We supply accessories for small bench and training-workshop lathes, and we need our own hand-tightened, self-centring three-jaw chuck in the 125 mm size.
Turners will use it for bar, rings and discs; we expect to sell 5,000 a year.

1. It fits existing back plates to DIN 6350, plain back, size 125: a 95 mm spigot in a recess 4 mm deep, and three M8 bolts on a 108 mm circle.
2. Bar of 25 mm passes right through.
3. It grips bar of 3 to 35 mm, rings of 42 to 110 mm from the inside, and discs of 42 to 100 mm from the outside. The turner may change jaws between these jobs.
4. With 200 N from each hand on the key, total grip is at least 10 kN. The grip holds once the key is out.
5. It survives 100 N m at the key without damage.
6. However the spindle stops, a key socket lies within a quarter turn of the top.
7. The key cannot stay in the chuck when the hand lets go.
8. A test bar runs out by no more than 0.08 mm.
9. It runs at 2,500 rpm. Apart from the jaws, nothing stands out beyond the 125 mm rim.
10. From the mounting face to the jaws' tips it measures at most 95 mm. The complete set, with key and all jaws, weighs at most 6 kg.
11. It works among chips and coolant. The turner oils it daily from outside, and twice a year opens it for cleaning with ordinary hand tools.
12. It lasts five years at 30 clampings a shift.

---

## What the work and the hands ask for

Bars of 3 to 35 need 16 mm of jaw travel. I design for 2.5 to 40, which is 18.75 mm.

Hands 200 mm apart on a bar give 200 N × 0.2 m = 40 N m. A strong pull of 400 N gives 80 N m, for which I take 31 kN of grip, or 10.3 kN on each jaw. The overload case is 100 N m.

## One key turn, three equal movements

| Choice | Taken | Alternative | Why it loses |
|---|---|---|---|
| Jaw drive | flat spiral, turned by bevel pinions | toothed wedge bars at 20° | 16 mm of travel needs 16/tan 20° = 44 mm of bar movement; the chord at radius 45 is 87 mm, which leaves only 43 for the bar itself and its drive screw, so jaws must be reset between sizes |
| Gear ratio | 41:9 = 4.56 | about 6 | the pinion's pitch diameter falls from 20.3 to 15.4 mm; tooth force rises by a third on teeth a quarter smaller |
| Jaws | two solid sets | one set with bolted, reversible tops | another joint between spiral and work, when the run-out budget is nearly spent |
| Body | iron casting | steel bar | nearly half of the bar becomes chips |

Three pinions, midway between the jaws, keep the chuck balanced and put a socket within 60° of the top.

## Fitting the stack into 58 mm

Heights run from the mounting face. The cover's plate fills 4.2 to 8.5, just clear of the back plate's spigot. The pinions' axes lie at 21, the spiral's top at 42.55 and the jaws' guide ribs at 46 to 54.5. The front face is at 58 and the jaws' tips at 83.

Another 10 mm of body would add π/4 × (125² − 30²) × 10 = 116 cm³, or 0.8 kg, and take the set to the mass limit. I keep 58.

The bore is 30. Round it stands a hub with a 10 mm wall, which carries the scroll outside and the pinions' pilots inside. The pilots' holes stop 1.2 mm short of the bore, so chips cannot enter there.

## A spiral that holds without the key

The pitch is 7. The thread is 3.2 wide, its middle running from radius 27.3 to 44.3. Its lead is steepest on the innermost flank, at radius 25.7: atan(7 / (2π × 25.7)) = 2.5°. Friction of 0.1 holds up to 5.7°, so the grip cannot unwind it.

Without friction, 40 N m would give 2π × 40 × 4.56 / 0.007 = 164 kN. I expect 8 to 15% of it, or 13 to 24 kN.

The spiral's curvature changes with radius. Each jaw tooth is therefore a crescent: its hollow flank has radius 46, flatter than the outermost turn, and its round flank 25, tighter than the innermost. The teeth are offset by 7/3 mm from jaw to jaw, so that all noses share one circle. Jaws 1 and 2 swapped would hold work 2.7 mm off centre, so one to three drilled dots pair each jaw with its slot.

The ordinary jaws have risers at radii 24 and 44.5 when set for a 13 mm bar. From noses shut to 18 mm outward, they cover rings of 38 to 125. The reverse jaws carry hollow risers at the same places, for discs of 38 to 110.

## A gear behind a 24 mm hole

The pinion enters from outside, so its teeth are turned down to 23.8 to pass the head's 24 mm bearing. At mid-face the pitch radius is 8.3 mm: 100 N m / 8.3 mm = 12 kN on a tooth. This calls for module 2.25 and nine teeth. Bearings on both sides of the teeth, pilot and head, share that force.

The teeth also push the pinion outward, with 12 × tan 31.5° × sin 12.4° = 1.6 kN. A 4.2 mm keeper pin, screwed in from behind, sits in a groove round the head and holds it. The middle of the head's flat face lies 1.5 mm below the rim, which keeps its side edges inside too.

## A key that leaves by itself

The key's square is 9.85 across. At 100 N m its shear is 100,000 / (0.208 × 9.85³) = 503 MPa, equivalent to 870 in tension. Hardened 42CrMo4 yields at about 1,500.

A spring of 1.4 mm wire with four active coils has a rate of about 2.1 N/mm. It is compressed by 14 mm with the key home and by 4 mm as the tip leaves: 30 N and 8 N. The key weighs about 3.5 N, so it is pushed out even from a socket at the top.

## Pieces and how they are made

| Piece | Count | Material | Process | What that asks |
|---|---|---|---|---|
| Body | 1 | cast iron GJL-300 | sand-cast, turned, milled, ground, laser-marked | recess and hub turned in one chucking; slots open for a T-slot cutter |
| Scroll | 1 | 42CrMo4 | forged, turned, milled, hardened, bore and thrust faces ground | blunt spiral ends, large root fillets |
| Jaws, reverse jaws | 3 + 3 | 16MnCr5 | forged, milled, case-hardened, ground | open guide grooves, reliefs at the risers' roots |
| Pinion | 3 | 42CrMo4 | turned, teeth milled, socket broached, hardened, ground | neck for cutter run-out, chip room under the socket |
| Keeper | 3 | 23MnB4 | cold-headed, thread rolled | small step from pin to head |
| Cover | 1 | cast iron | sand-cast, turned, milled | sunk screw heads |
| Key shank | 1 | 42CrMo4 | turned, milled, hardened, hole honed | plain round steps |
| Key bar | 1 | 42CrMo4 | sawn, hardened, centreless ground | tight on its middle 18 mm only |
| Key spring | 1 | spring steel | coiled | closed ends |

Three M5 × 12 socket screws and a 6 mm press-in ball oiler are bought.

## Building it from behind

1. Press the oiler into the face; grease the parts.
2. Slide the scroll onto the hub, spiral first.
3. Push in the pinions from outside, then screw in the keepers from behind.
4. Fit the cover. Its ring leaves the scroll 0.1 mm of end float.
5. Wind in jaws 1, 2 and 3 as the spiral's end passes their slots. Alternatively, set the jaws to one radius before step 2 and lay the scroll onto their teeth.
6. Press the bar through the key and push on its spring.

## Check against the brief

1. Back plate: met; 95 × 4 recess, three M8 on 108.
2. Bar through: met; 30 mm through body and cover.
3. Work sizes: met; bar 2.5 to 40, rings 38 to 125, discs 38 to 110, with at least two teeth of each jaw engaged.
4. Grip: to be tested; 13 to 24 kN expected at 40 N m. Holding without the key: met at a friction of 0.1.
5. 100 N m: missed. The key has reserve, with 870 MPa against 1,500, but I expect the root fillets of spiral and jaw teeth to yield locally, and the gear flanks to bed in slightly. Both roots need larger fillets, with the mating crests chamfered to clear them; the radius at which nothing yields has to be worked out, and the flanks lose some bearing height. Bending of the pinions' teeth and pressure on the gear flanks must be calculated too, before release.
6. Socket position: met; 60° at worst.
7. Key ejection: to be tested; 8 N against 3.5 N.
8. Run-out: to be tested, and the tightest target. Hub play alone is 0.01 to 0.05 mm. With spiral flanks left as milled and the jaws' own errors, I estimate 0.07; a chuck whose errors all fall one way can miss 0.08. Each chuck is therefore measured before it is packed, with the key in each socket in turn, as each pushes the scroll to another side of its hub. One that misses has its noses ground in place, with a closer-fitting scroll if the sockets differ too much, and is measured again.
9. Speed: to be tested. A 0.2 kg reverse jaw centred 55 mm out loses 0.2 × 0.055 × 262² = 0.8 kN of grip; all three lose 2.3 kN. Clear rim: met; with the play at the keepers taken up, the side edges of the pinions' flat heads reach √(61² + 11.5²) + 0.2 = 62.3 mm, inside the rim's 62.5. Heads 0.5 mm longer would stand 0.06 mm proud of the round rim, and nearly 0.3 with that play. The price is chip room under the sockets, of which 3.5 mm is left.
10. Length: met, 83 mm. Mass: met, 5.2 kg.
11. Oiling and opening: met; oiler in the face, slotted keepers, hexagon socket screws. There is no rubber seal, so some coolant will get in. Work among chips and coolant: not shown; a trial has to tell whether spiral and gears stay free from one cleaning to the next.
12. Life: to be tested. Jaws, scroll and pinions are hardened for it; the iron guide ribs will wear first if the chuck is always tightened to the limit. Before release I still have to work out the pressure on these ribs and the fatigue of the tooth roots.

One more trade-off remains. The low gear ratio costs the turner some leverage.

There is also no outward stop: the spiral lets go of jaw 3 when the noses stand 32 mm from the axis, and a spindle started then throws the jaw out. Each jaw of both sets therefore has a line on its sides that passes the rim when the noses stand 25 mm out, just beyond the 6.5 + 18 = 24.5 mm that the largest ring needs. A warning to be laser-marked on the chuck's face, which isn't in the model yet, says not to start the spindle with a line outside. Neither holds the jaw of a turner who overlooks them. This hazard stays open: the buyer has yet to be asked whether marks are enough, or whether the jaws need a stop that is released to change them.

The model below doesn't have the larger root fillets yet, and I won't release it without them.

design.py (build123d, millimetres) builds the pieces and their assembly, and ends with product, the parts list, where each made piece names the folder of its shop programs. Its other words: bodies: what moves as one, the first standing still; joins: how the copies of a body hold; joints: a tree, each at 0 in the pose drawn; holds_by: the pair that keeps a setting, or hand, or load; stops: copies that meet at the end of a range; couples: gears, screws, belts and cables; springs: their two ends; order: each copy with the way it comes from, and how far; show: about six seconds of the product at work; stands: false if it is held, hung or bolted down; mounted: what a wall, door or bench holds; comes_out: pulls right out; beside: lies by the product; part_of: the larger machine; yearly: how many are made in a year; spec: the ratings, loads, sizes and flows of such a product; tolerances: datums, sizes and fits that matter, by piece.

FILE: design.py
from functools import cache
from math import atan, cos, degrees, hypot, pi, radians, sin, tan

from build123d import *


# Body. Its axis is z, and its back is z = 0
BODY_D, BODY_H, BORE_D = 125, 58, 30
RIM_CHAMFER, BORE_CHAMFER, EDGE = 1, 1.5, 0.5
RECESS_D, RECESS_H = 95, 4  # DIN 6350 plain back, size 125
MOUNT_PCD, MOUNT_M, MOUNT_DEPTH = 108, 8, 16  # DIN 6350, 3 x M8
CAVITY_D, CAVITY_TOP, HUB_D, HUB_END = 93, 42.6, 50, 13
HUB_ROOT_D, HUB_ROOT_Z = 50.4, 39.3  # the turned journal ends short of the floor
FIT, FLOAT = 0.04, 0.1  # play of running fits, end float of the scroll
HUB_PLAY = 0.03  # of the scroll on its journal; the work runs out by as much
JAW_ANGLES = (150, 270, 390)  # jaws 1, 2 and 3, in the order in which the spiral meets them
PINION_ANGLES = (90, 210, 330)
SLOT_W, SLOT_FLOOR, FOOT_W = 16, 39, 16.5
RIB_GAP, RIB_BOTTOM, RIB_TOP = 9, 46, 54.5
OILER_D, OILER_H, OILER_BALL_D, OILER_AT = 6, 6, 3, (0, 26.5)  # press-in ball oiler, JB/T 7940.4
OILWAY_D, OILER_PRESS = 3, 0.02
DOT_D, DOT_X, DOT_PITCH = 2, 58, 4  # one, two or three dots pair each jaw with its slot

# Jaws. x runs outward from the chuck's axis, with the jaws as drawn
JAW_W, WEB_W, WEB_CORNER, JAW_CHAMFER = SLOT_W - FIT, 7, 1, 0.8
GUIDE_Z, GUIDE_H = (RIB_BOTTOM + RIB_TOP) / 2, RIB_TOP - RIB_BOTTOM + FIT
GUIDE_CHAMFER = 0.3  # clears the corners that the grinding wheel leaves at the ribs' roots
NOSE_X, NOSE_W, NOSE_ANGLE = 6.5, 4, 120
STEPS = ((24, 83), (44.5, 73.4), (62.5, 64.4))  # outer radius and top of each level; the first is rounded down to enter a ring of 38
PADS = ((37.3, 74), (55.8, 65))  # the same for the ground seats in front of the risers
VEE_DEPTH, VEE_ABOVE_PAD = 1.3, 5.2  # grip grooves of the risers; the nose's notches are as deep
NOTCH_TOP, NOTCH_PITCH, NOTCHES = 78, 5.5, 6
RIDGE_PITCH, RIDGE_DEPTH, RIDGES = 0.5, 0.15, 76
LINE_X, LINE_BOTTOM, LINE_TOP, LINE_DEPTH = 43.5, 56, 63, 0.4  # passes the rim when the noses stand 25 from the axis
RELIEF_W, RELIEF_IN, RELIEF_ANGLE = 2, 0.6, 45  # slanted slot at each riser's root
TOOTH_ROOT, TOOTH_TIP, TOOTH_W, TOOTH_FILLET, JAW_TEETH = 43, 40, 3.6, 0.5, 7
BAR_MIN, BAR_MAX = 2.5, 40  # what the noses grip; the steps grip rings of 38 to 125
TRUED_AT = BAR_MAX / 2 - NOSE_X  # how far out the reverse jaws stand while their risers are ground
# Inner end and top of each level of the reverse jaws, which grip discs of 38 to 110
REVERSE_STEPS = ((NOSE_X, PADS[1][1]), (STEPS[0][0], PADS[0][1]), (STEPS[1][0], STEPS[0][1]))
SPARE_PLACES = ((-20, 126), (20, 126), (50, 112))

# Scroll
SCROLL_D, SCROLL_BACK, LAND_D, MOUTH_Z = 92, 29.5, 57, 38.5
PITCH, THREAD_W, THREAD_FILLET, GROOVE_FLOOR = 7, 3.2, 0.5, 39.5  # Archimedean spiral
THREAD_START, THREAD_END = 120, 990  # degrees; both ends have the full section
SCROLL_TOP = CAVITY_TOP - FLOAT / 2
LEAD = PITCH / (2 * pi)  # how far the spiral's centre of curvature lies beside a jaw's middle

# Straight bevel gears. The cones' apex is on the chuck's axis, at the pinions' height
MODULE, PINION_TEETH, SCROLL_TEETH = 2.25, 9, 41
PRESSURE_ANGLE = 31.5  # the flank that a 60 degree cutter leaves along the scroll's root cone
PINION_ADDENDUM, SCROLL_ADDENDUM, PINION_TOOTH = 0.95 * MODULE, 0.9 * MODULE, 3.75  # the last is its thickness at the heel
BACKLASH, TIP_RELIEF, ROOT_R = 0.25, 0.03, 0.5
ROLL_IN, ROLL_OUT = -38, 13  # the pinion's angles between which a flank is generated
RATIO = SCROLL_TEETH / PINION_TEETH
HEEL_X, PITCH_R = MODULE * SCROLL_TEETH / 2, MODULE * PINION_TEETH / 2
CONE, CONE_LENGTH = atan(PITCH_R / HEEL_X), hypot(PITCH_R, HEEL_X)
FLANK_SLOPE, TIP_CONE = tan(radians(PRESSURE_ANGLE)), CONE + atan(PINION_ADDENDUM / CONE_LENGTH)
VEE_CONE = CONE + atan((PINION_TOOTH + BACKLASH) / 2 / FLANK_SLOPE / CONE_LENGTH)  # where the flanks of a scroll's gap would meet

# Pinions. x runs outward from the apex
PINION_Z, HEAD_D, HEAD_SINK_D, FACE_X = 21, 24, 25.5, BODY_D / 2 - 1.5  # the flat face's side edges stay inside the rim
SQUARE, SQUARE_CORNER, SINK_D = 10, 0.6, 15
SQUARE_DEPTH, SQUARE_PLAY, SOCKET_DRILL_D, SOCKET_DRILL_DEPTH = 10, 0.15, 9.9, 13.5  # with room for the broach's chips
PILOT_D, PILOT_X, PILOT_FLOOR, PILOT_FILLET = 10, 17, 16.2, 1  # its hole is blind, to keep chips out
TOE_X, NECK_D, NECK_FILLET, HEAD_X = 29.5, 15, 1, 50
TIP_D = 23.8  # the teeth are turned down to pass through the head's bearing
TIP_X, ROOT_SLOPE = TIP_D / 2 / tan(TIP_CONE), PILOT_D / 2 / TOE_X
PINION_TURNS = [(a - PINION_ANGLES[0]) * RATIO - k * 360 / PINION_TEETH for a, k in zip(PINION_ANGLES, (0, 0, 1))]  # turned back by k whole teeth, each stays in mesh

# Keepers, cover and its screws
KEEPER_X, KEEPER_Y, KEEPER_HOLE_D, KEEPER_GROOVE_D, KEEPER_SEAT = 55, HEAD_D / 2, 4.3, 4.5, 10.5
KEEPER_M, KEEPER_HEAD, KEEPER_COLLAR_D, KEEPER_COLLAR, KEEPER_PIN_D, KEEPER_L = 8, 6, 6.6, 10, 4.2, 30
KEEPER_PITCH, DRIVER_W, DRIVER_DEPTH = 1.25, 1.2, 2
COVER_D, COVER_BACK, COVER_TOP, RING_D, RING_BORE = 92.8, 4.2, 8.5, 56, 50.4
RING_TOP, RING_FILLET, POCKET_W, POCKET_FLOOR = SCROLL_BACK - FLOAT / 2, 2, 12, 15.5
SCREW_PCD, SCREW_M, SCREW_L, SCREW_HEAD_D, SCREW_HEAD_H, SCREW_HEX = 41, 5, 12, 8.5, 5, 4  # ISO 4762
SCREW_HOLE_D, SCREW_SINK_D, SCREW_SINK_H = 5.5, 9, 5.3

# Key. z runs from its tip
KEY_TIP_D, KEY_NECK_D, KEY_SEAT_D, KEY_D = 13, 14.5, 15.5, 18
KEY_NECK_Z, KEY_SEAT_Z, KEY_SHOULDER_Z = 15, 28, 32
KEY_L, KEY_BAR_Z, KEY_BAR_D, KEY_BAR_L = 130, 116, 10, 220
PRESS, KEY_BAR_PLAY = 0.02, 0.1  # only the bar's middle is tight in the shank
SPRING_WIRE, SPRING_COILS = 1.4, 4  # the spring throws the key out when it is let go
SPRING_FREE, SPRING_GRIP = 36, 0.4  # the grip is twice the scatter of the coil's bore
SPRING_L = KEY_SHOULDER_Z - SQUARE_DEPTH

UP = (Align.CENTER, Align.CENTER, Align.MIN)
DOWN = (Align.CENTER, Align.CENTER, Align.MAX)


def polar(r, angle):
    return r * cos(radians(angle)), r * sin(radians(angle))


def drill_point(d, angle=140):
    return d / 2 / tan(radians(angle / 2))


def tapped_hole(d, depth, thread, thread_depth):
    """A blind hole from z = 0 upward, with the drill's point, the thread and a chamfer."""
    with BuildPart() as hole:
        Cylinder(d / 2, depth, align=UP)
        with Locations((0, 0, depth)):
            Cone(d / 2, 0, drill_point(d), align=UP)
        Cylinder(thread / 2, thread_depth, align=UP)
        Cone(thread / 2 + EDGE, thread / 2, EDGE, align=UP)
    return hole.part


def corners(sketch, *points):
    return [sketch.vertices().sort_by_distance((*p, 0))[0] for p in points]


def dots(number):
    """Where the dots of that jaw and its slot lie along x."""
    return [DOT_X - k * DOT_PITCH for k in range(number)]


THREE = (1, 2, 3)
DOT_PLACES = [polar(x, angle) for n, angle in zip(THREE, JAW_ANGLES) for x in dots(n)]
MOUNT_PLACES = [polar(MOUNT_PCD / 2, a) for a in JAW_ANGLES]
SCREW_PLACES = [polar(SCREW_PCD / 2, a) for a in JAW_ANGLES]
KEEPER_PLACES = [tuple(Vector(KEEPER_X, KEEPER_Y).rotate(Axis.Z, a))[:2] for a in PINION_ANGLES]
# Tapped holes: core drill, its depth, thread, its depth
MOUNT_HOLE = (6.8, MOUNT_DEPTH + 4, MOUNT_M, MOUNT_DEPTH)
SCREW_HOLE = (4.2, 14, SCREW_M, 11)
KEEPER_HOLE = (KEEPER_HOLE_D, KEEPER_L + 2, KEEPER_M, KEEPER_SEAT - 1.5 * KEEPER_PITCH)
KEEPER_CORE_D = 6.8  # flat-bottomed: the keeper's collar is tightened against its floor


def make_body():
    bore, hub, root, cavity, recess, rim = (d / 2 for d in (BORE_D, HUB_D - HUB_PLAY, HUB_ROOT_D, CAVITY_D, RECESS_D, BODY_D))
    holes = [tapped_hole(*sizes) for sizes in (MOUNT_HOLE, SCREW_HOLE, KEEPER_HOLE)]
    with BuildPart() as body:
        with BuildSketch(Plane.XZ) as section:
            Polygon((bore, HUB_END), (hub, HUB_END), (hub, HUB_ROOT_Z), (root, HUB_ROOT_Z), (root, CAVITY_TOP), (cavity, CAVITY_TOP),
                    (cavity, RECESS_H), (recess, RECESS_H), (recess, 0), (rim, 0), (rim, BODY_H), (bore, BODY_H), align=None)
            chamfer(corners(section, (rim, 0), (rim, BODY_H)), RIM_CHAMFER)
            chamfer(corners(section, (bore, BODY_H)), BORE_CHAMFER)
            chamfer(corners(section, (recess, 0), (hub, HUB_END)), EDGE)
        revolve(axis=Axis.Z)
        for angle in JAW_ANGLES:  # jaw slots, with a rib on each wall
            with BuildSketch(Plane.YZ.rotated((0, 0, angle))):
                for width, bottom, top in ((FOOT_W, SLOT_FLOOR, RIB_BOTTOM), (RIB_GAP, RIB_BOTTOM, RIB_TOP), (SLOT_W, RIB_TOP, BODY_H)):
                    with Locations((0, (bottom + top) / 2)):
                        Rectangle(width, top - bottom)
            extrude(amount=rim, mode=Mode.SUBTRACT)
        for angle in PINION_ANGLES:  # bearings of each pinion's head and pilot
            with Locations(Rot(0, 0, angle) * Pos(rim, 0, PINION_Z) * Rot(0, 90, 0)):
                Cylinder(HEAD_D / 2, rim - TOE_X, align=DOWN, mode=Mode.SUBTRACT)
                Cone(0, HEAD_SINK_D / 2, HEAD_SINK_D / 2, align=DOWN, mode=Mode.SUBTRACT)
                Cylinder(PILOT_D / 2, rim - PILOT_FLOOR, align=DOWN, mode=Mode.SUBTRACT)
        with Locations([(x, y, SLOT_FLOOR) for x, y in DOT_PLACES]):
            Cone(0, DOT_D / 2, DOT_D / 2, align=DOWN, mode=Mode.SUBTRACT)
        for hole, places, z in zip(holes, (MOUNT_PLACES, SCREW_PLACES, KEEPER_PLACES), (0, HUB_END, 0)):
            with Locations([(x, y, z) for x, y in places]):
                add(hole, mode=Mode.SUBTRACT)
        with Locations(KEEPER_PLACES):
            Cylinder(KEEPER_CORE_D / 2, KEEPER_SEAT, align=UP, mode=Mode.SUBTRACT)
        with Locations((*OILER_AT, BODY_H)):  # the oilway ends over the scroll's bearing
            CounterSinkHole(OILWAY_D / 2, OILER_D / 2 + EDGE, BODY_H - CAVITY_TOP, 90)
            Cylinder(OILER_D / 2, OILER_H + 1, align=DOWN, mode=Mode.SUBTRACT)
    return body.part


def spiral_r(angle):
    """Radius of the middle of the scroll's thread."""
    return HUB_D / 2 + PITCH * angle / 360


def jaw_teeth(number):
    """Where the middle of each tooth lies: a third of a pitch further out from jaw to jaw."""
    first = spiral_r(JAW_ANGLES[number - 1]) - 2.5 * PITCH
    return [first + k * PITCH for k in range(JAW_TEETH)]


BEVEL_X = NOSE_X + (JAW_W - NOSE_W) / 2 / tan(radians(NOSE_ANGLE / 2))  # where the nose reaches full width
HOLLOW_R, ROUND_R = SCROLL_D / 2, HUB_D / 2  # tooth flanks: as flat as the outermost turn, as tight as the innermost
JAW_END = STEPS[-1][0]
RISERS = [(radius, pad) for (radius, _), (_, pad) in zip(STEPS, PADS)]
REVERSE_RISERS = [(x, tread) for (_, tread), (x, _) in zip(REVERSE_STEPS, REVERSE_STEPS[1:])]
RIDGE_TOP = STEPS[0][1] - JAW_CHAMFER - RIDGE_PITCH / 2


def jaw_plan(outer, inner=NOSE_X):
    """Outline of one level: the bevelled nose or a hollow riser, flat sides and a round outer end."""
    half = JAW_W / 2
    with BuildSketch() as plan:
        Polygon((NOSE_X, -NOSE_W / 2), (BEVEL_X, -half), (outer + 1, -half), (outer + 1, half), (BEVEL_X, half),
                (NOSE_X, NOSE_W / 2), align=None)
        Circle(outer, mode=Mode.INTERSECT)
        if inner > NOSE_X:
            with Locations((-TRUED_AT, 0)):
                Circle(inner + TRUED_AT, mode=Mode.SUBTRACT)
        chamfer(corners(plan, *[(x, y) for x in (inner, outer) if x > NOSE_X for y in (half, -half)]), JAW_CHAMFER)
    return plan.sketch


def vee(depth):
    """Section of a 90 degree groove, depth deep toward -x."""
    with BuildSketch(mode=Mode.PRIVATE) as section:
        Polygon((-depth, 0), (depth / 2, -1.5 * depth), (depth / 2, 1.5 * depth), align=None)
    return section.sketch


@cache
def jaw_blank(reverse):
    """All that the three jaws of a set have in common."""
    if reverse:
        plans = [(jaw_plan(JAW_END, x), top) for x, top in REVERSE_STEPS]
        risers, facing, centre = REVERSE_RISERS, 180, -TRUED_AT
    else:
        plans = [(jaw_plan(radius), top) for radius, top in STEPS + PADS]
        risers, facing, centre = RISERS, 0, 0
    levels = []
    for plan, top in plans:
        with BuildPart() as level:
            extrude(Pos(0, 0, TOOTH_ROOT) * plan, top - TOOTH_ROOT)
            chamfer(level.edges().group_by(Axis.Z)[-1], JAW_CHAMFER)
        levels.append(level.part)
    groove, ridge, line = vee(VEE_DEPTH), vee(RIDGE_DEPTH), vee(LINE_DEPTH)
    with BuildPart() as jaw:
        add(levels)
        with BuildSketch(Plane.YZ):  # guide grooves, with chamfered edges
            with Locations([(side * (WEB_W + JAW_W) / 2, GUIDE_Z) for side in (1, -1)]):
                RectangleRounded(JAW_W, GUIDE_H, WEB_CORNER)
            with Locations((0, GUIDE_Z)), GridLocations(JAW_W, GUIDE_H, 2, 2):
                RegularPolygon(GUIDE_CHAMFER, 4)
        extrude(amount=BODY_D, mode=Mode.SUBTRACT)
        with BuildSketch(Plane.XZ):  # a grip groove round each riser
            with Locations([(x, tread + VEE_ABOVE_PAD) for x, tread in risers]):
                add(groove, rotation=facing)
        revolve(axis=Axis((centre, 0, 0), (0, 0, 1)), mode=Mode.SUBTRACT)
        with BuildSketch(Plane.XZ):  # reliefs at the risers' roots, notches across the nose
            with Locations([(x - RELIEF_IN * cos(radians(facing)), tread) for x, tread in risers]):
                Rectangle(2 * RELIEF_W, RELIEF_W, abs(facing - RELIEF_ANGLE), (Align.MIN, Align.CENTER))
            with Locations([(NOSE_X, NOTCH_TOP - k * NOTCH_PITCH) for k in range(NOTCHES)]):
                add(groove, rotation=180)
        extrude(amount=JAW_W, both=True, mode=Mode.SUBTRACT)
        with BuildSketch(Plane.XY.offset(LINE_BOTTOM)):  # a line on each side, which warns before the spiral lets go
            for side in (1, -1):
                with Locations((LINE_X, side * JAW_W / 2)):
                    add(line, rotation=90 * side)
        extrude(amount=LINE_TOP - LINE_BOTTOM, mode=Mode.SUBTRACT)
        for side in () if reverse else (1, -1):  # fine ridges across both bevels
            outward = polar(1, side * (90 + NOSE_ANGLE / 2))
            along = polar(1, side * NOSE_ANGLE / 2)
            with BuildSketch(Plane((NOSE_X, side * NOSE_W / 2, RIDGE_TOP), (*outward, 0), (*along, 0))):
                with Locations([(0, -side * k * RIDGE_PITCH) for k in range(RIDGES)]):
                    add(ridge)
            extrude(amount=JAW_W, both=True, mode=Mode.SUBTRACT)
    return jaw.part


@cache
def jaw_tooth():
    """One crescent tooth, with its middle at x = 0 and filleted roots."""
    with BuildPart() as tooth:
        with BuildSketch(Plane.XY.offset(TOOTH_TIP)):
            Rectangle(PITCH, JAW_W)
        extrude(amount=TOOTH_ROOT - TOOTH_TIP)
        for radius, side in ((ROUND_R, 1), (HOLLOW_R, -1)):
            with BuildSketch(Plane.XZ.offset(-LEAD)) as gap:
                with Locations((side * TOOTH_W / 2, TOOTH_ROOT)):
                    Rectangle(PITCH, PITCH, align=(Align.MIN if side > 0 else Align.MAX, Align.MAX))
                fillet(corners(gap, (side * TOOTH_W / 2, TOOTH_ROOT)), TOOTH_FILLET)
            revolve(axis=Axis((side * TOOTH_W / 2 - radius, LEAD, 0), (0, 0, 1)), mode=Mode.SUBTRACT)
    return tooth.part


def make_jaw(number, reverse=False):
    blank, tooth, plan = jaw_blank(reverse), jaw_tooth(), jaw_plan(JAW_END)
    with BuildPart() as jaw:
        with Locations([(x, 0) for x in jaw_teeth(number)]):
            add(tooth)
        extrude(plan, BODY_H, (0, 0, 1), mode=Mode.INTERSECT)  # the nose's bevels run on over the first tooth
        add(blank)
        with Locations([Pos(x, side * WEB_W / 2, GUIDE_Z) * Rot(-90 * side, 0, 0) for x in dots(number) for side in (1, -1)]):
            Cone(0, DOT_D / 2, DOT_D / 2, align=DOWN, mode=Mode.SUBTRACT)
    return jaw.part


def make_reverse_jaw(number):
    return make_jaw(number, reverse=True)


def scroll_back(r):
    """Height of the tips of the scroll's bevel teeth."""
    return PINION_Z + r * tan(CONE - atan(SCROLL_ADDENDUM / CONE_LENGTH))


def make_scroll():
    bore, land, rim = HUB_D / 2, LAND_D / 2, SCROLL_D / 2
    with BuildPart() as gap:  # one tooth gap: a round-bottomed vee along a line through the apex
        with BuildSketch(Plane.YZ.rotated((0, -degrees(VEE_CONE), 0)).offset(bore)) as section:
            depth = 3 * MODULE
            Polygon((0, 0), (-depth * FLANK_SLOPE, -depth), (depth * FLANK_SLOPE, -depth), align=None)
            fillet(corners(section, (0, 0)), ROOT_R)
        extrude(amount=rim)
    with BuildPart() as thread:  # on a plate that is larger than the scroll
        Cylinder(rim + PITCH, GROOVE_FLOOR, align=UP)
        with BuildSketch(Plane.XY.offset(GROOVE_FLOOR)):
            with BuildLine():
                Spline([polar(spiral_r(a), a) for a in range(THREAD_START, THREAD_END + 1, 5)])
                offset(amount=THREAD_W / 2)
            make_face()
        extrude(amount=SCROLL_TOP - GROOVE_FLOOR)
        fillet(thread.faces().filter_by(Plane.XY).sort_by(Axis.Z)[1].inner_wires().edges(), THREAD_FILLET)
    with BuildPart() as scroll:
        with BuildSketch(Plane.XZ) as section:  # the bore opens toward the front, to lead onto the hub and clear its root
            Polygon((bore, SCROLL_BACK), (land, SCROLL_BACK), (TOE_X, scroll_back(TOE_X)), (rim, scroll_back(rim)), (rim, CAVITY_TOP),
                    (bore + EDGE, CAVITY_TOP), (bore + EDGE, MOUTH_Z + EDGE), (bore, MOUTH_Z), align=None)
            chamfer(corners(section, (bore, SCROLL_BACK)), EDGE)
        revolve(axis=Axis.Z)
        add(thread.part, mode=Mode.INTERSECT)
        with Locations((0, 0, PINION_Z)), PolarLocations(0, SCROLL_TEETH, PINION_ANGLES[0]):
            add(gap.part, mode=Mode.SUBTRACT)
    return scroll.part


def flank(share):
    """Point at x = 1, and normal, of a pinion's gap, from its root (0) to its tip (1): the involute that the scroll's flank
    generates as the two roll, relieved at both ends so that no tip strikes."""
    roll = ROLL_IN + share * (ROLL_OUT - ROLL_IN)
    normal = Vector(-sin(VEE_CONE), 1 / FLANK_SLOPE, cos(VEE_CONE)).normalized().rotate(Axis.Z, roll / RATIO)
    pitch_line = Vector(cos(CONE), 0, sin(CONE))
    point = pitch_line - normal * pitch_line.dot(normal)
    turn = roll + 180 / PINION_TEETH + degrees((BACKLASH / 2 + TIP_RELIEF * (2 * share - 1) ** 4) / PITCH_R)
    return (point / point.X).rotate(Axis.X, turn), normal.rotate(Axis.X, turn)


def make_pinion():
    pilot, head, neck = (PILOT_D - FIT) / 2, (HEAD_D - FIT) / 2, NECK_D / 2
    floor_x = FACE_X - SOCKET_DRILL_DEPTH
    involute = [flank(k / 8)[0] for k in range(9)]
    with BuildPart() as gap:  # one tooth gap, with a round root; it runs out level through the pilot's fillet
        for x, size in ((TOE_X - 2 * PILOT_FILLET, TOE_X), (TOE_X, TOE_X), (HEEL_X + 1, HEEL_X + 1)):
            with BuildSketch(Plane.YZ.offset(x)):
                with BuildLine():
                    left, right = ([(side * p.Y * size, p.Z * size) for p in involute] for side in (1, -1))
                    Spline(right)
                    Spline(left)
                    ThreePointArc(right[0], (0, ROOT_SLOPE * size), left[0])
                    RadiusArc(left[-1], right[-1], hypot(*right[-1]))
                make_face()
        loft(ruled=True)
    with BuildPart() as pinion:
        with BuildSketch(Plane.XZ) as section:
            Polygon((PILOT_X, 0), (PILOT_X, pilot), (TOE_X, pilot), (TOE_X, TOE_X * tan(TIP_CONE)), (TIP_X, TIP_D / 2), (HEEL_X, TIP_D / 2),
                    (HEEL_X, neck), (HEAD_X, neck), (HEAD_X, head), (FACE_X, head), (FACE_X, SINK_D / 2),
                    (FACE_X - (SINK_D - SOCKET_DRILL_D) / 2, SOCKET_DRILL_D / 2), (floor_x, SOCKET_DRILL_D / 2),
                    (floor_x - drill_point(SOCKET_DRILL_D), 0), align=None)
            chamfer(corners(section, (PILOT_X, pilot), (HEAD_X, head), (FACE_X, head)), EDGE)
            fillet(corners(section, (TOE_X, pilot)), PILOT_FILLET)
            fillet(corners(section, (HEEL_X, neck), (HEAD_X, neck)), NECK_FILLET)
            with Locations((KEEPER_X, KEEPER_Y)):  # half-round groove for the keeper
                Circle(KEEPER_GROOVE_D / 2, mode=Mode.SUBTRACT)
        revolve(axis=Axis.X)
        with Locations([Rot((k + 0.5) * 360 / PINION_TEETH, 0, 0) for k in range(PINION_TEETH)]):
            add(gap.part, mode=Mode.SUBTRACT)
        with BuildSketch(Plane.YZ.offset(FACE_X)):
            RectangleRounded(SQUARE, SQUARE, SQUARE_CORNER)
        extrude(amount=-SQUARE_DEPTH, mode=Mode.SUBTRACT)
    return pinion.part


def make_keeper():
    with BuildPart() as keeper:
        Cylinder(KEEPER_PIN_D / 2, KEEPER_L, align=UP)
        chamfer(keeper.edges().sort_by(Axis.Z)[-1], EDGE)
        Cylinder(KEEPER_COLLAR_D / 2, KEEPER_COLLAR, align=UP)
        Cylinder(KEEPER_M / 2, KEEPER_HEAD, align=UP)
        Box(KEEPER_M, DRIVER_W, DRIVER_DEPTH, align=UP, mode=Mode.SUBTRACT)
    return keeper.part


def make_cover():
    bore, seat, ring, rim = BORE_D / 2, RING_BORE / 2, RING_D / 2, COVER_D / 2
    with BuildPart() as cover:
        with BuildSketch(Plane.XZ) as section:
            Polygon((bore, COVER_BACK), (rim, COVER_BACK), (rim, COVER_TOP), (ring, COVER_TOP), (ring, RING_TOP),
                    (seat, RING_TOP), (seat, HUB_END), (bore, HUB_END), align=None)
            chamfer(corners(section, (bore, COVER_BACK), (rim, COVER_BACK), (seat, RING_TOP)), EDGE)
            fillet(corners(section, (ring, COVER_TOP)), RING_FILLET)
        revolve(axis=Axis.Z)
        with Locations((0, 0, POCKET_FLOOR)), PolarLocations(ring, len(PINION_ANGLES), PINION_ANGLES[0]):
            Box(ring, POCKET_W, RING_TOP, align=UP, mode=Mode.SUBTRACT)  # pockets that clear the pinions' pilots
        with Locations([Pos(x, y, COVER_BACK) * Rot(180, 0, 0) for x, y in SCREW_PLACES]):
            CounterBoreHole(SCREW_HOLE_D / 2, SCREW_SINK_D / 2, SCREW_SINK_H, HUB_END - COVER_BACK)
    return cover.part


def make_cover_screw():
    with BuildPart() as screw:
        Cylinder(SCREW_HEAD_D / 2, SCREW_HEAD_H, align=UP)
        Cylinder(SCREW_M / 2, SCREW_L, align=DOWN)
        with BuildSketch(Plane.XY.offset(SCREW_HEAD_H)):
            RegularPolygon(SCREW_HEX / 2, 6, major_radius=False)
        extrude(amount=-SCREW_HEAD_H / 2, mode=Mode.SUBTRACT)
    return screw.part


def make_oiler():
    with BuildPart() as oiler:
        Cylinder((OILER_D + OILER_PRESS) / 2, OILER_H, align=DOWN)
        chamfer(oiler.edges().filter_by(GeomType.CIRCLE), EDGE / 2)
        Cylinder((OILER_BALL_D - EDGE) / 2, OILER_BALL_D / 3, align=DOWN, mode=Mode.SUBTRACT)
        Sphere(OILER_BALL_D / 2, align=DOWN)
    return oiler.part


def make_key_shank():
    tip, neck, seat, shank = (d / 2 for d in (KEY_TIP_D, KEY_NECK_D, KEY_SEAT_D, KEY_D))
    with BuildPart() as key:
        with BuildSketch(Plane.XZ) as section:
            Polygon((0, 0), (tip, 0), (tip, KEY_NECK_Z), (neck, KEY_NECK_Z + neck - tip), (neck, KEY_SEAT_Z - 1), (seat, KEY_SEAT_Z),
                    (seat, KEY_SHOULDER_Z), (shank, KEY_SHOULDER_Z), (shank, KEY_L), (0, KEY_L), align=None)
            chamfer(corners(section, (tip, 0), (shank, KEY_L)), RIM_CHAMFER)
        revolve(axis=Axis.Z)
        with BuildSketch():
            Circle(shank)
            Rectangle(SQUARE - SQUARE_PLAY, SQUARE - SQUARE_PLAY, mode=Mode.SUBTRACT)
        extrude(amount=KEY_NECK_Z, mode=Mode.SUBTRACT)
        with Locations(Pos(0, 0, KEY_BAR_Z) * Rot(0, 90, 0)):
            Hole(KEY_BAR_D / 2)
    return key.part


def make_key_bar():
    with BuildPart() as bar:
        Cylinder((KEY_BAR_D - KEY_BAR_PLAY) / 2, KEY_BAR_L)
        chamfer(bar.edges().filter_by(GeomType.CIRCLE), RIM_CHAMFER)
        Cylinder((KEY_BAR_D + PRESS) / 2, KEY_D)
    return bar.part


def make_key_spring():
    inside = (KEY_SEAT_D - SPRING_GRIP) / 2  # as coiled: the seat springs its end coils open
    with BuildPart() as spring:
        Cylinder(inside + SPRING_WIRE, SPRING_L, align=UP)
        Hole(inside)
    return spring.part


KEY_PLACE = Pos(0, FACE_X - SQUARE_DEPTH, PINION_Z) * Rot(-90, 0, 0)
SPARES = [Pos(x, y, -TOOTH_TIP) * Rot(0, 0, -90) for x, y in SPARE_PLACES]

if __name__ == "__main__":
    pinion, keeper, screw = make_pinion(), make_keeper(), make_cover_screw()
    assembly = Compound(children=[
        Location() * make_body(),  # Body-1
        Pos(*OILER_AT, BODY_H) * make_oiler(),  # Oiler-1
        Rot(0, 0, JAW_ANGLES[0]) * make_jaw(1),  # Jaw 1-1
        Rot(0, 0, JAW_ANGLES[1]) * make_jaw(2),  # Jaw 2-1
        Rot(0, 0, JAW_ANGLES[2]) * make_jaw(3),  # Jaw 3-1
        SPARES[0] * make_reverse_jaw(1),  # Reverse jaw 1-1
        SPARES[1] * make_reverse_jaw(2),  # Reverse jaw 2-1
        SPARES[2] * make_reverse_jaw(3),  # Reverse jaw 3-1
        Location() * make_scroll(),  # Scroll-1
        *[Pos(0, 0, PINION_Z) * Rot(0, 0, a) * Rot(t, 0, 0) * pinion for a, t in zip(PINION_ANGLES, PINION_TURNS)],  # Pinion
        *[Pos(x, y, KEEPER_SEAT - KEEPER_COLLAR) * keeper for x, y in KEEPER_PLACES],  # Keeper
        Location() * make_cover(),  # Cover-1
        *[Pos(x, y, COVER_BACK + SCREW_SINK_H) * Rot(180, 0, 0) * screw for x, y in SCREW_PLACES],  # Cover screw
        KEY_PLACE * make_key_shank(),  # Key shank-1
        KEY_PLACE * Pos(0, 0, KEY_BAR_Z) * Rot(0, 90, 0) * make_key_bar(),  # Key bar-1
        KEY_PLACE * Pos(0, 0, KEY_SHOULDER_Z - SPRING_L) * make_key_spring(),  # Key spring-1
    ])

KEY_DEGREES = 360 * RATIO / PITCH  # for each millimetre of the jaws
SHUT = NOSE_W / 2 / tan(radians(NOSE_ANGLE / 2)) - NOSE_X  # the bevels meet
OPEN = spiral_r(THREAD_END) - PITCH / 2 - jaw_teeth(3)[0]  # the spiral's end is about to let go of jaw 3
JAW_WAYS = [[*polar(1, a), 0] for a in JAW_ANGLES]
PINION_WAYS = [[*polar(1, a), 0] for a in PINION_ANGLES]

product = {
    "name": "Three-jaw self-centring lathe chuck, 125 mm",
    "yearly": 5000,
    "pieces": {
        "Body": {"folder": "body", "material": "cast iron GJL-300", "finish": "ground steel", "threads": [
            {"male": False, "d": KEEPER_M, "pitch": KEEPER_PITCH, "from": [x, y, 0], "to": [x, y, KEEPER_HOLE[3]]} for x, y in KEEPER_PLACES]},
        **{f"{kind} {n}": {"folder": f"{folder}_{n}", "material": "case-hardening steel 16MnCr5", "finish": "ground steel"}
           for kind, folder in (("Jaw", "jaw"), ("Reverse jaw", "reverse_jaw")) for n in THREE},
        "Scroll": {"folder": "scroll", "material": "alloy steel 42CrMo4", "finish": "steel"},
        "Pinion": {"folder": "pinion", "material": "alloy steel 42CrMo4", "finish": "blackened steel"},
        "Keeper": {"folder": "keeper", "material": "bolt steel 23MnB4", "finish": "blackened steel", "threads": [
            {"male": True, "d": KEEPER_M, "pitch": KEEPER_PITCH, "from": [0, 0, 0], "to": [0, 0, KEEPER_HEAD]}]},
        "Cover": {"folder": "cover", "material": "cast iron", "finish": "cast iron"},
        "Cover screw": {"bought": f"ISO4762 M{SCREW_M}x{SCREW_L}", "finish": "blackened steel"},
        "Oiler": {"bought": "press-in ball oiler 6 x 6", "material": "brass", "finish": "brass", "grams": 1},
        "Key shank": {"folder": "key_shank", "material": "alloy steel 42CrMo4", "finish": "steel"},
        "Key bar": {"folder": "key_bar", "material": "alloy steel 42CrMo4", "finish": "steel"},
        "Key spring": {"folder": "key_spring", "material": "spring steel", "finish": "blackened steel"},
    },
    "bodies": {"body": ["Body-1"], "scroll": ["Scroll-1"], "key": ["Key shank-1", "Key bar-1", "Key spring-1"],
               **{f"pinion {n}": [f"Pinion-{n}"] for n in THREE}, **{f"jaw {n}": [f"Jaw {n}-1"] for n in THREE}},
    "joins": [["Oiler-1", "Body-1", "press"], ["Key bar-1", "Key shank-1", "press"], ["Key spring-1", "Key shank-1", "press"]],
    "joints": [
        # A pinion's angle counts clockwise as the turner sees it, which shuts the jaws
        # There is no stop outward: well past the largest work the jaws leave the spiral, and the other set can be wound in
        *[{"name": f"pinion {n}", "type": "hinge", "on": "body", "moves": f"pinion {n}", "at": [0, 0, PINION_Z],
           "axis": [-v for v in way], "range": [-OPEN * KEY_DEGREES, -SHUT * KEY_DEGREES]} for n, way in zip(THREE, PINION_WAYS)],
        # The key fits all three sockets, and stays in one only while a hand pushes it against its spring
        {"name": "key", "type": "slide", "on": "pinion 1", "moves": "key", "at": [0, FACE_X, PINION_Z], "axis": [0, 1, 0],
         "range": [0, SQUARE_DEPTH], "comes_out": True, "holds_by": "hand"},
        {"name": "scroll", "type": "hinge", "on": "body", "moves": "scroll", "at": [0, 0, SCROLL_BACK], "axis": [0, 0, 1]},
        *[{"name": f"jaw {n}", "type": "slide", "on": "body", "moves": f"jaw {n}", "at": [0, 0, RIB_BOTTOM], "axis": way,
           "range": [SHUT, OPEN], "comes_out": True} for n, way in zip(THREE, JAW_WAYS)],
    ],
    "couples": [
        {"follows": "scroll", "drive": "pinion 1", "ratio": 1 / RATIO, "between": ["Scroll-1", "Pinion-1"]},
        *[{"follows": f"pinion {n}", "drive": "scroll", "ratio": RATIO, "between": [f"Pinion-{n}", "Scroll-1"]} for n in (2, 3)],
        *[{"follows": f"jaw {n}", "drive": "scroll", "ratio": -PITCH / 360, "between": [f"Jaw {n}-1", "Scroll-1"]} for n in THREE],
    ],
    "stops": [{"joint": "pinion 1", "at": -SHUT * KEY_DEGREES, "between": ["Jaw 1-1", "Jaw 2-1"]},
              {"joint": "key", "at": 0, "between": ["Key shank-1", "Pinion-1"]}],
    "springs": [{"copy": "Key spring-1", "from": ["pinion 1", [0, FACE_X, PINION_Z]], "to": ["key", [0, FACE_X + SPRING_L, PINION_Z]]}],
    "order": [
        {"put": ["Body-1"]},
        {"put": ["Oiler-1"], "from": [0, 0, 1], "travel": 10},
        *[{"put": [f"Jaw {n}-1"], "from": way, "travel": 60} for n, way in zip(THREE, JAW_WAYS)],
        {"put": ["Scroll-1"], "from": [0, 0, -1], "travel": 45},  # scroll, teeth and pinions' bearings are packed with grease
        *[{"put": [f"Pinion-{n}"], "from": way, "travel": 50} for n, way in zip(THREE, PINION_WAYS)],
        {"put": [f"Keeper-{n}" for n in THREE], "from": [0, 0, -1], "travel": 35},
        {"put": ["Cover-1"], "from": [0, 0, -1], "travel": 32},
        {"put": [f"Cover screw-{n}" for n in THREE], "from": [0, 0, -1], "travel": 25},
        {"group": "key", "steps": [
            {"put": ["Key shank-1"]},
            {"put": ["Key bar-1"], "from": [1, 0, 0], "travel": KEY_BAR_L / 2 + KEY_D},
            {"put": ["Key spring-1"], "from": [0, -1, 0], "travel": 35}]},
        {"put": ["@key"], "from": [0, 1, 0], "travel": 15},
        {"put": [f"Reverse jaw {n}-1" for n in THREE], "from": [0, 0, -1], "travel": 20},
    ],
    "tolerances": {  # the scroll's journal and its bore
        "Body": {"features": [{"at": [(HUB_D - HUB_PLAY) / 2, 0, (SCROLL_BACK + MOUTH_Z) / 2], "size": "js7"}]},
        "Scroll": {"features": [{"at": [HUB_D / 2, 0, (SCROLL_BACK + MOUTH_Z) / 2], "size": "JS6"}]}},
    "part_of": "lathe", "stands": False, "mounted": ["Body-1"], "beside": [f"Reverse jaw {n}-1" for n in THREE],
    "show": [{"move": {"pinion 1": (NOSE_X - BORE_D / 2) * KEY_DEGREES}, "seconds": 2.2},
             {"move": {"pinion 1": -SHUT * KEY_DEGREES}, "seconds": 3.3},
             {"move": {"key": SQUARE_DEPTH}, "seconds": 0.5}],
    "spec": {
        "mates": [["Body-1", "plain chuck 125"]],
        "size": [None, None, STEPS[0][1]],
        "grams": 5200,  # with the key and the reverse jaws
        "work": [{"drive": "pinion 1", "by": "hand", "out": "jaw 1", "travel": (BAR_MAX - BAR_MIN) / 2,
                  "newtons": 31000 / 3}],  # 31 kN of grip in all, at 80 N m: 400 N from each hand on the key's bar
        "loads": [{"joint": "pinion 1", "newton_metres": 100}],
    },
}
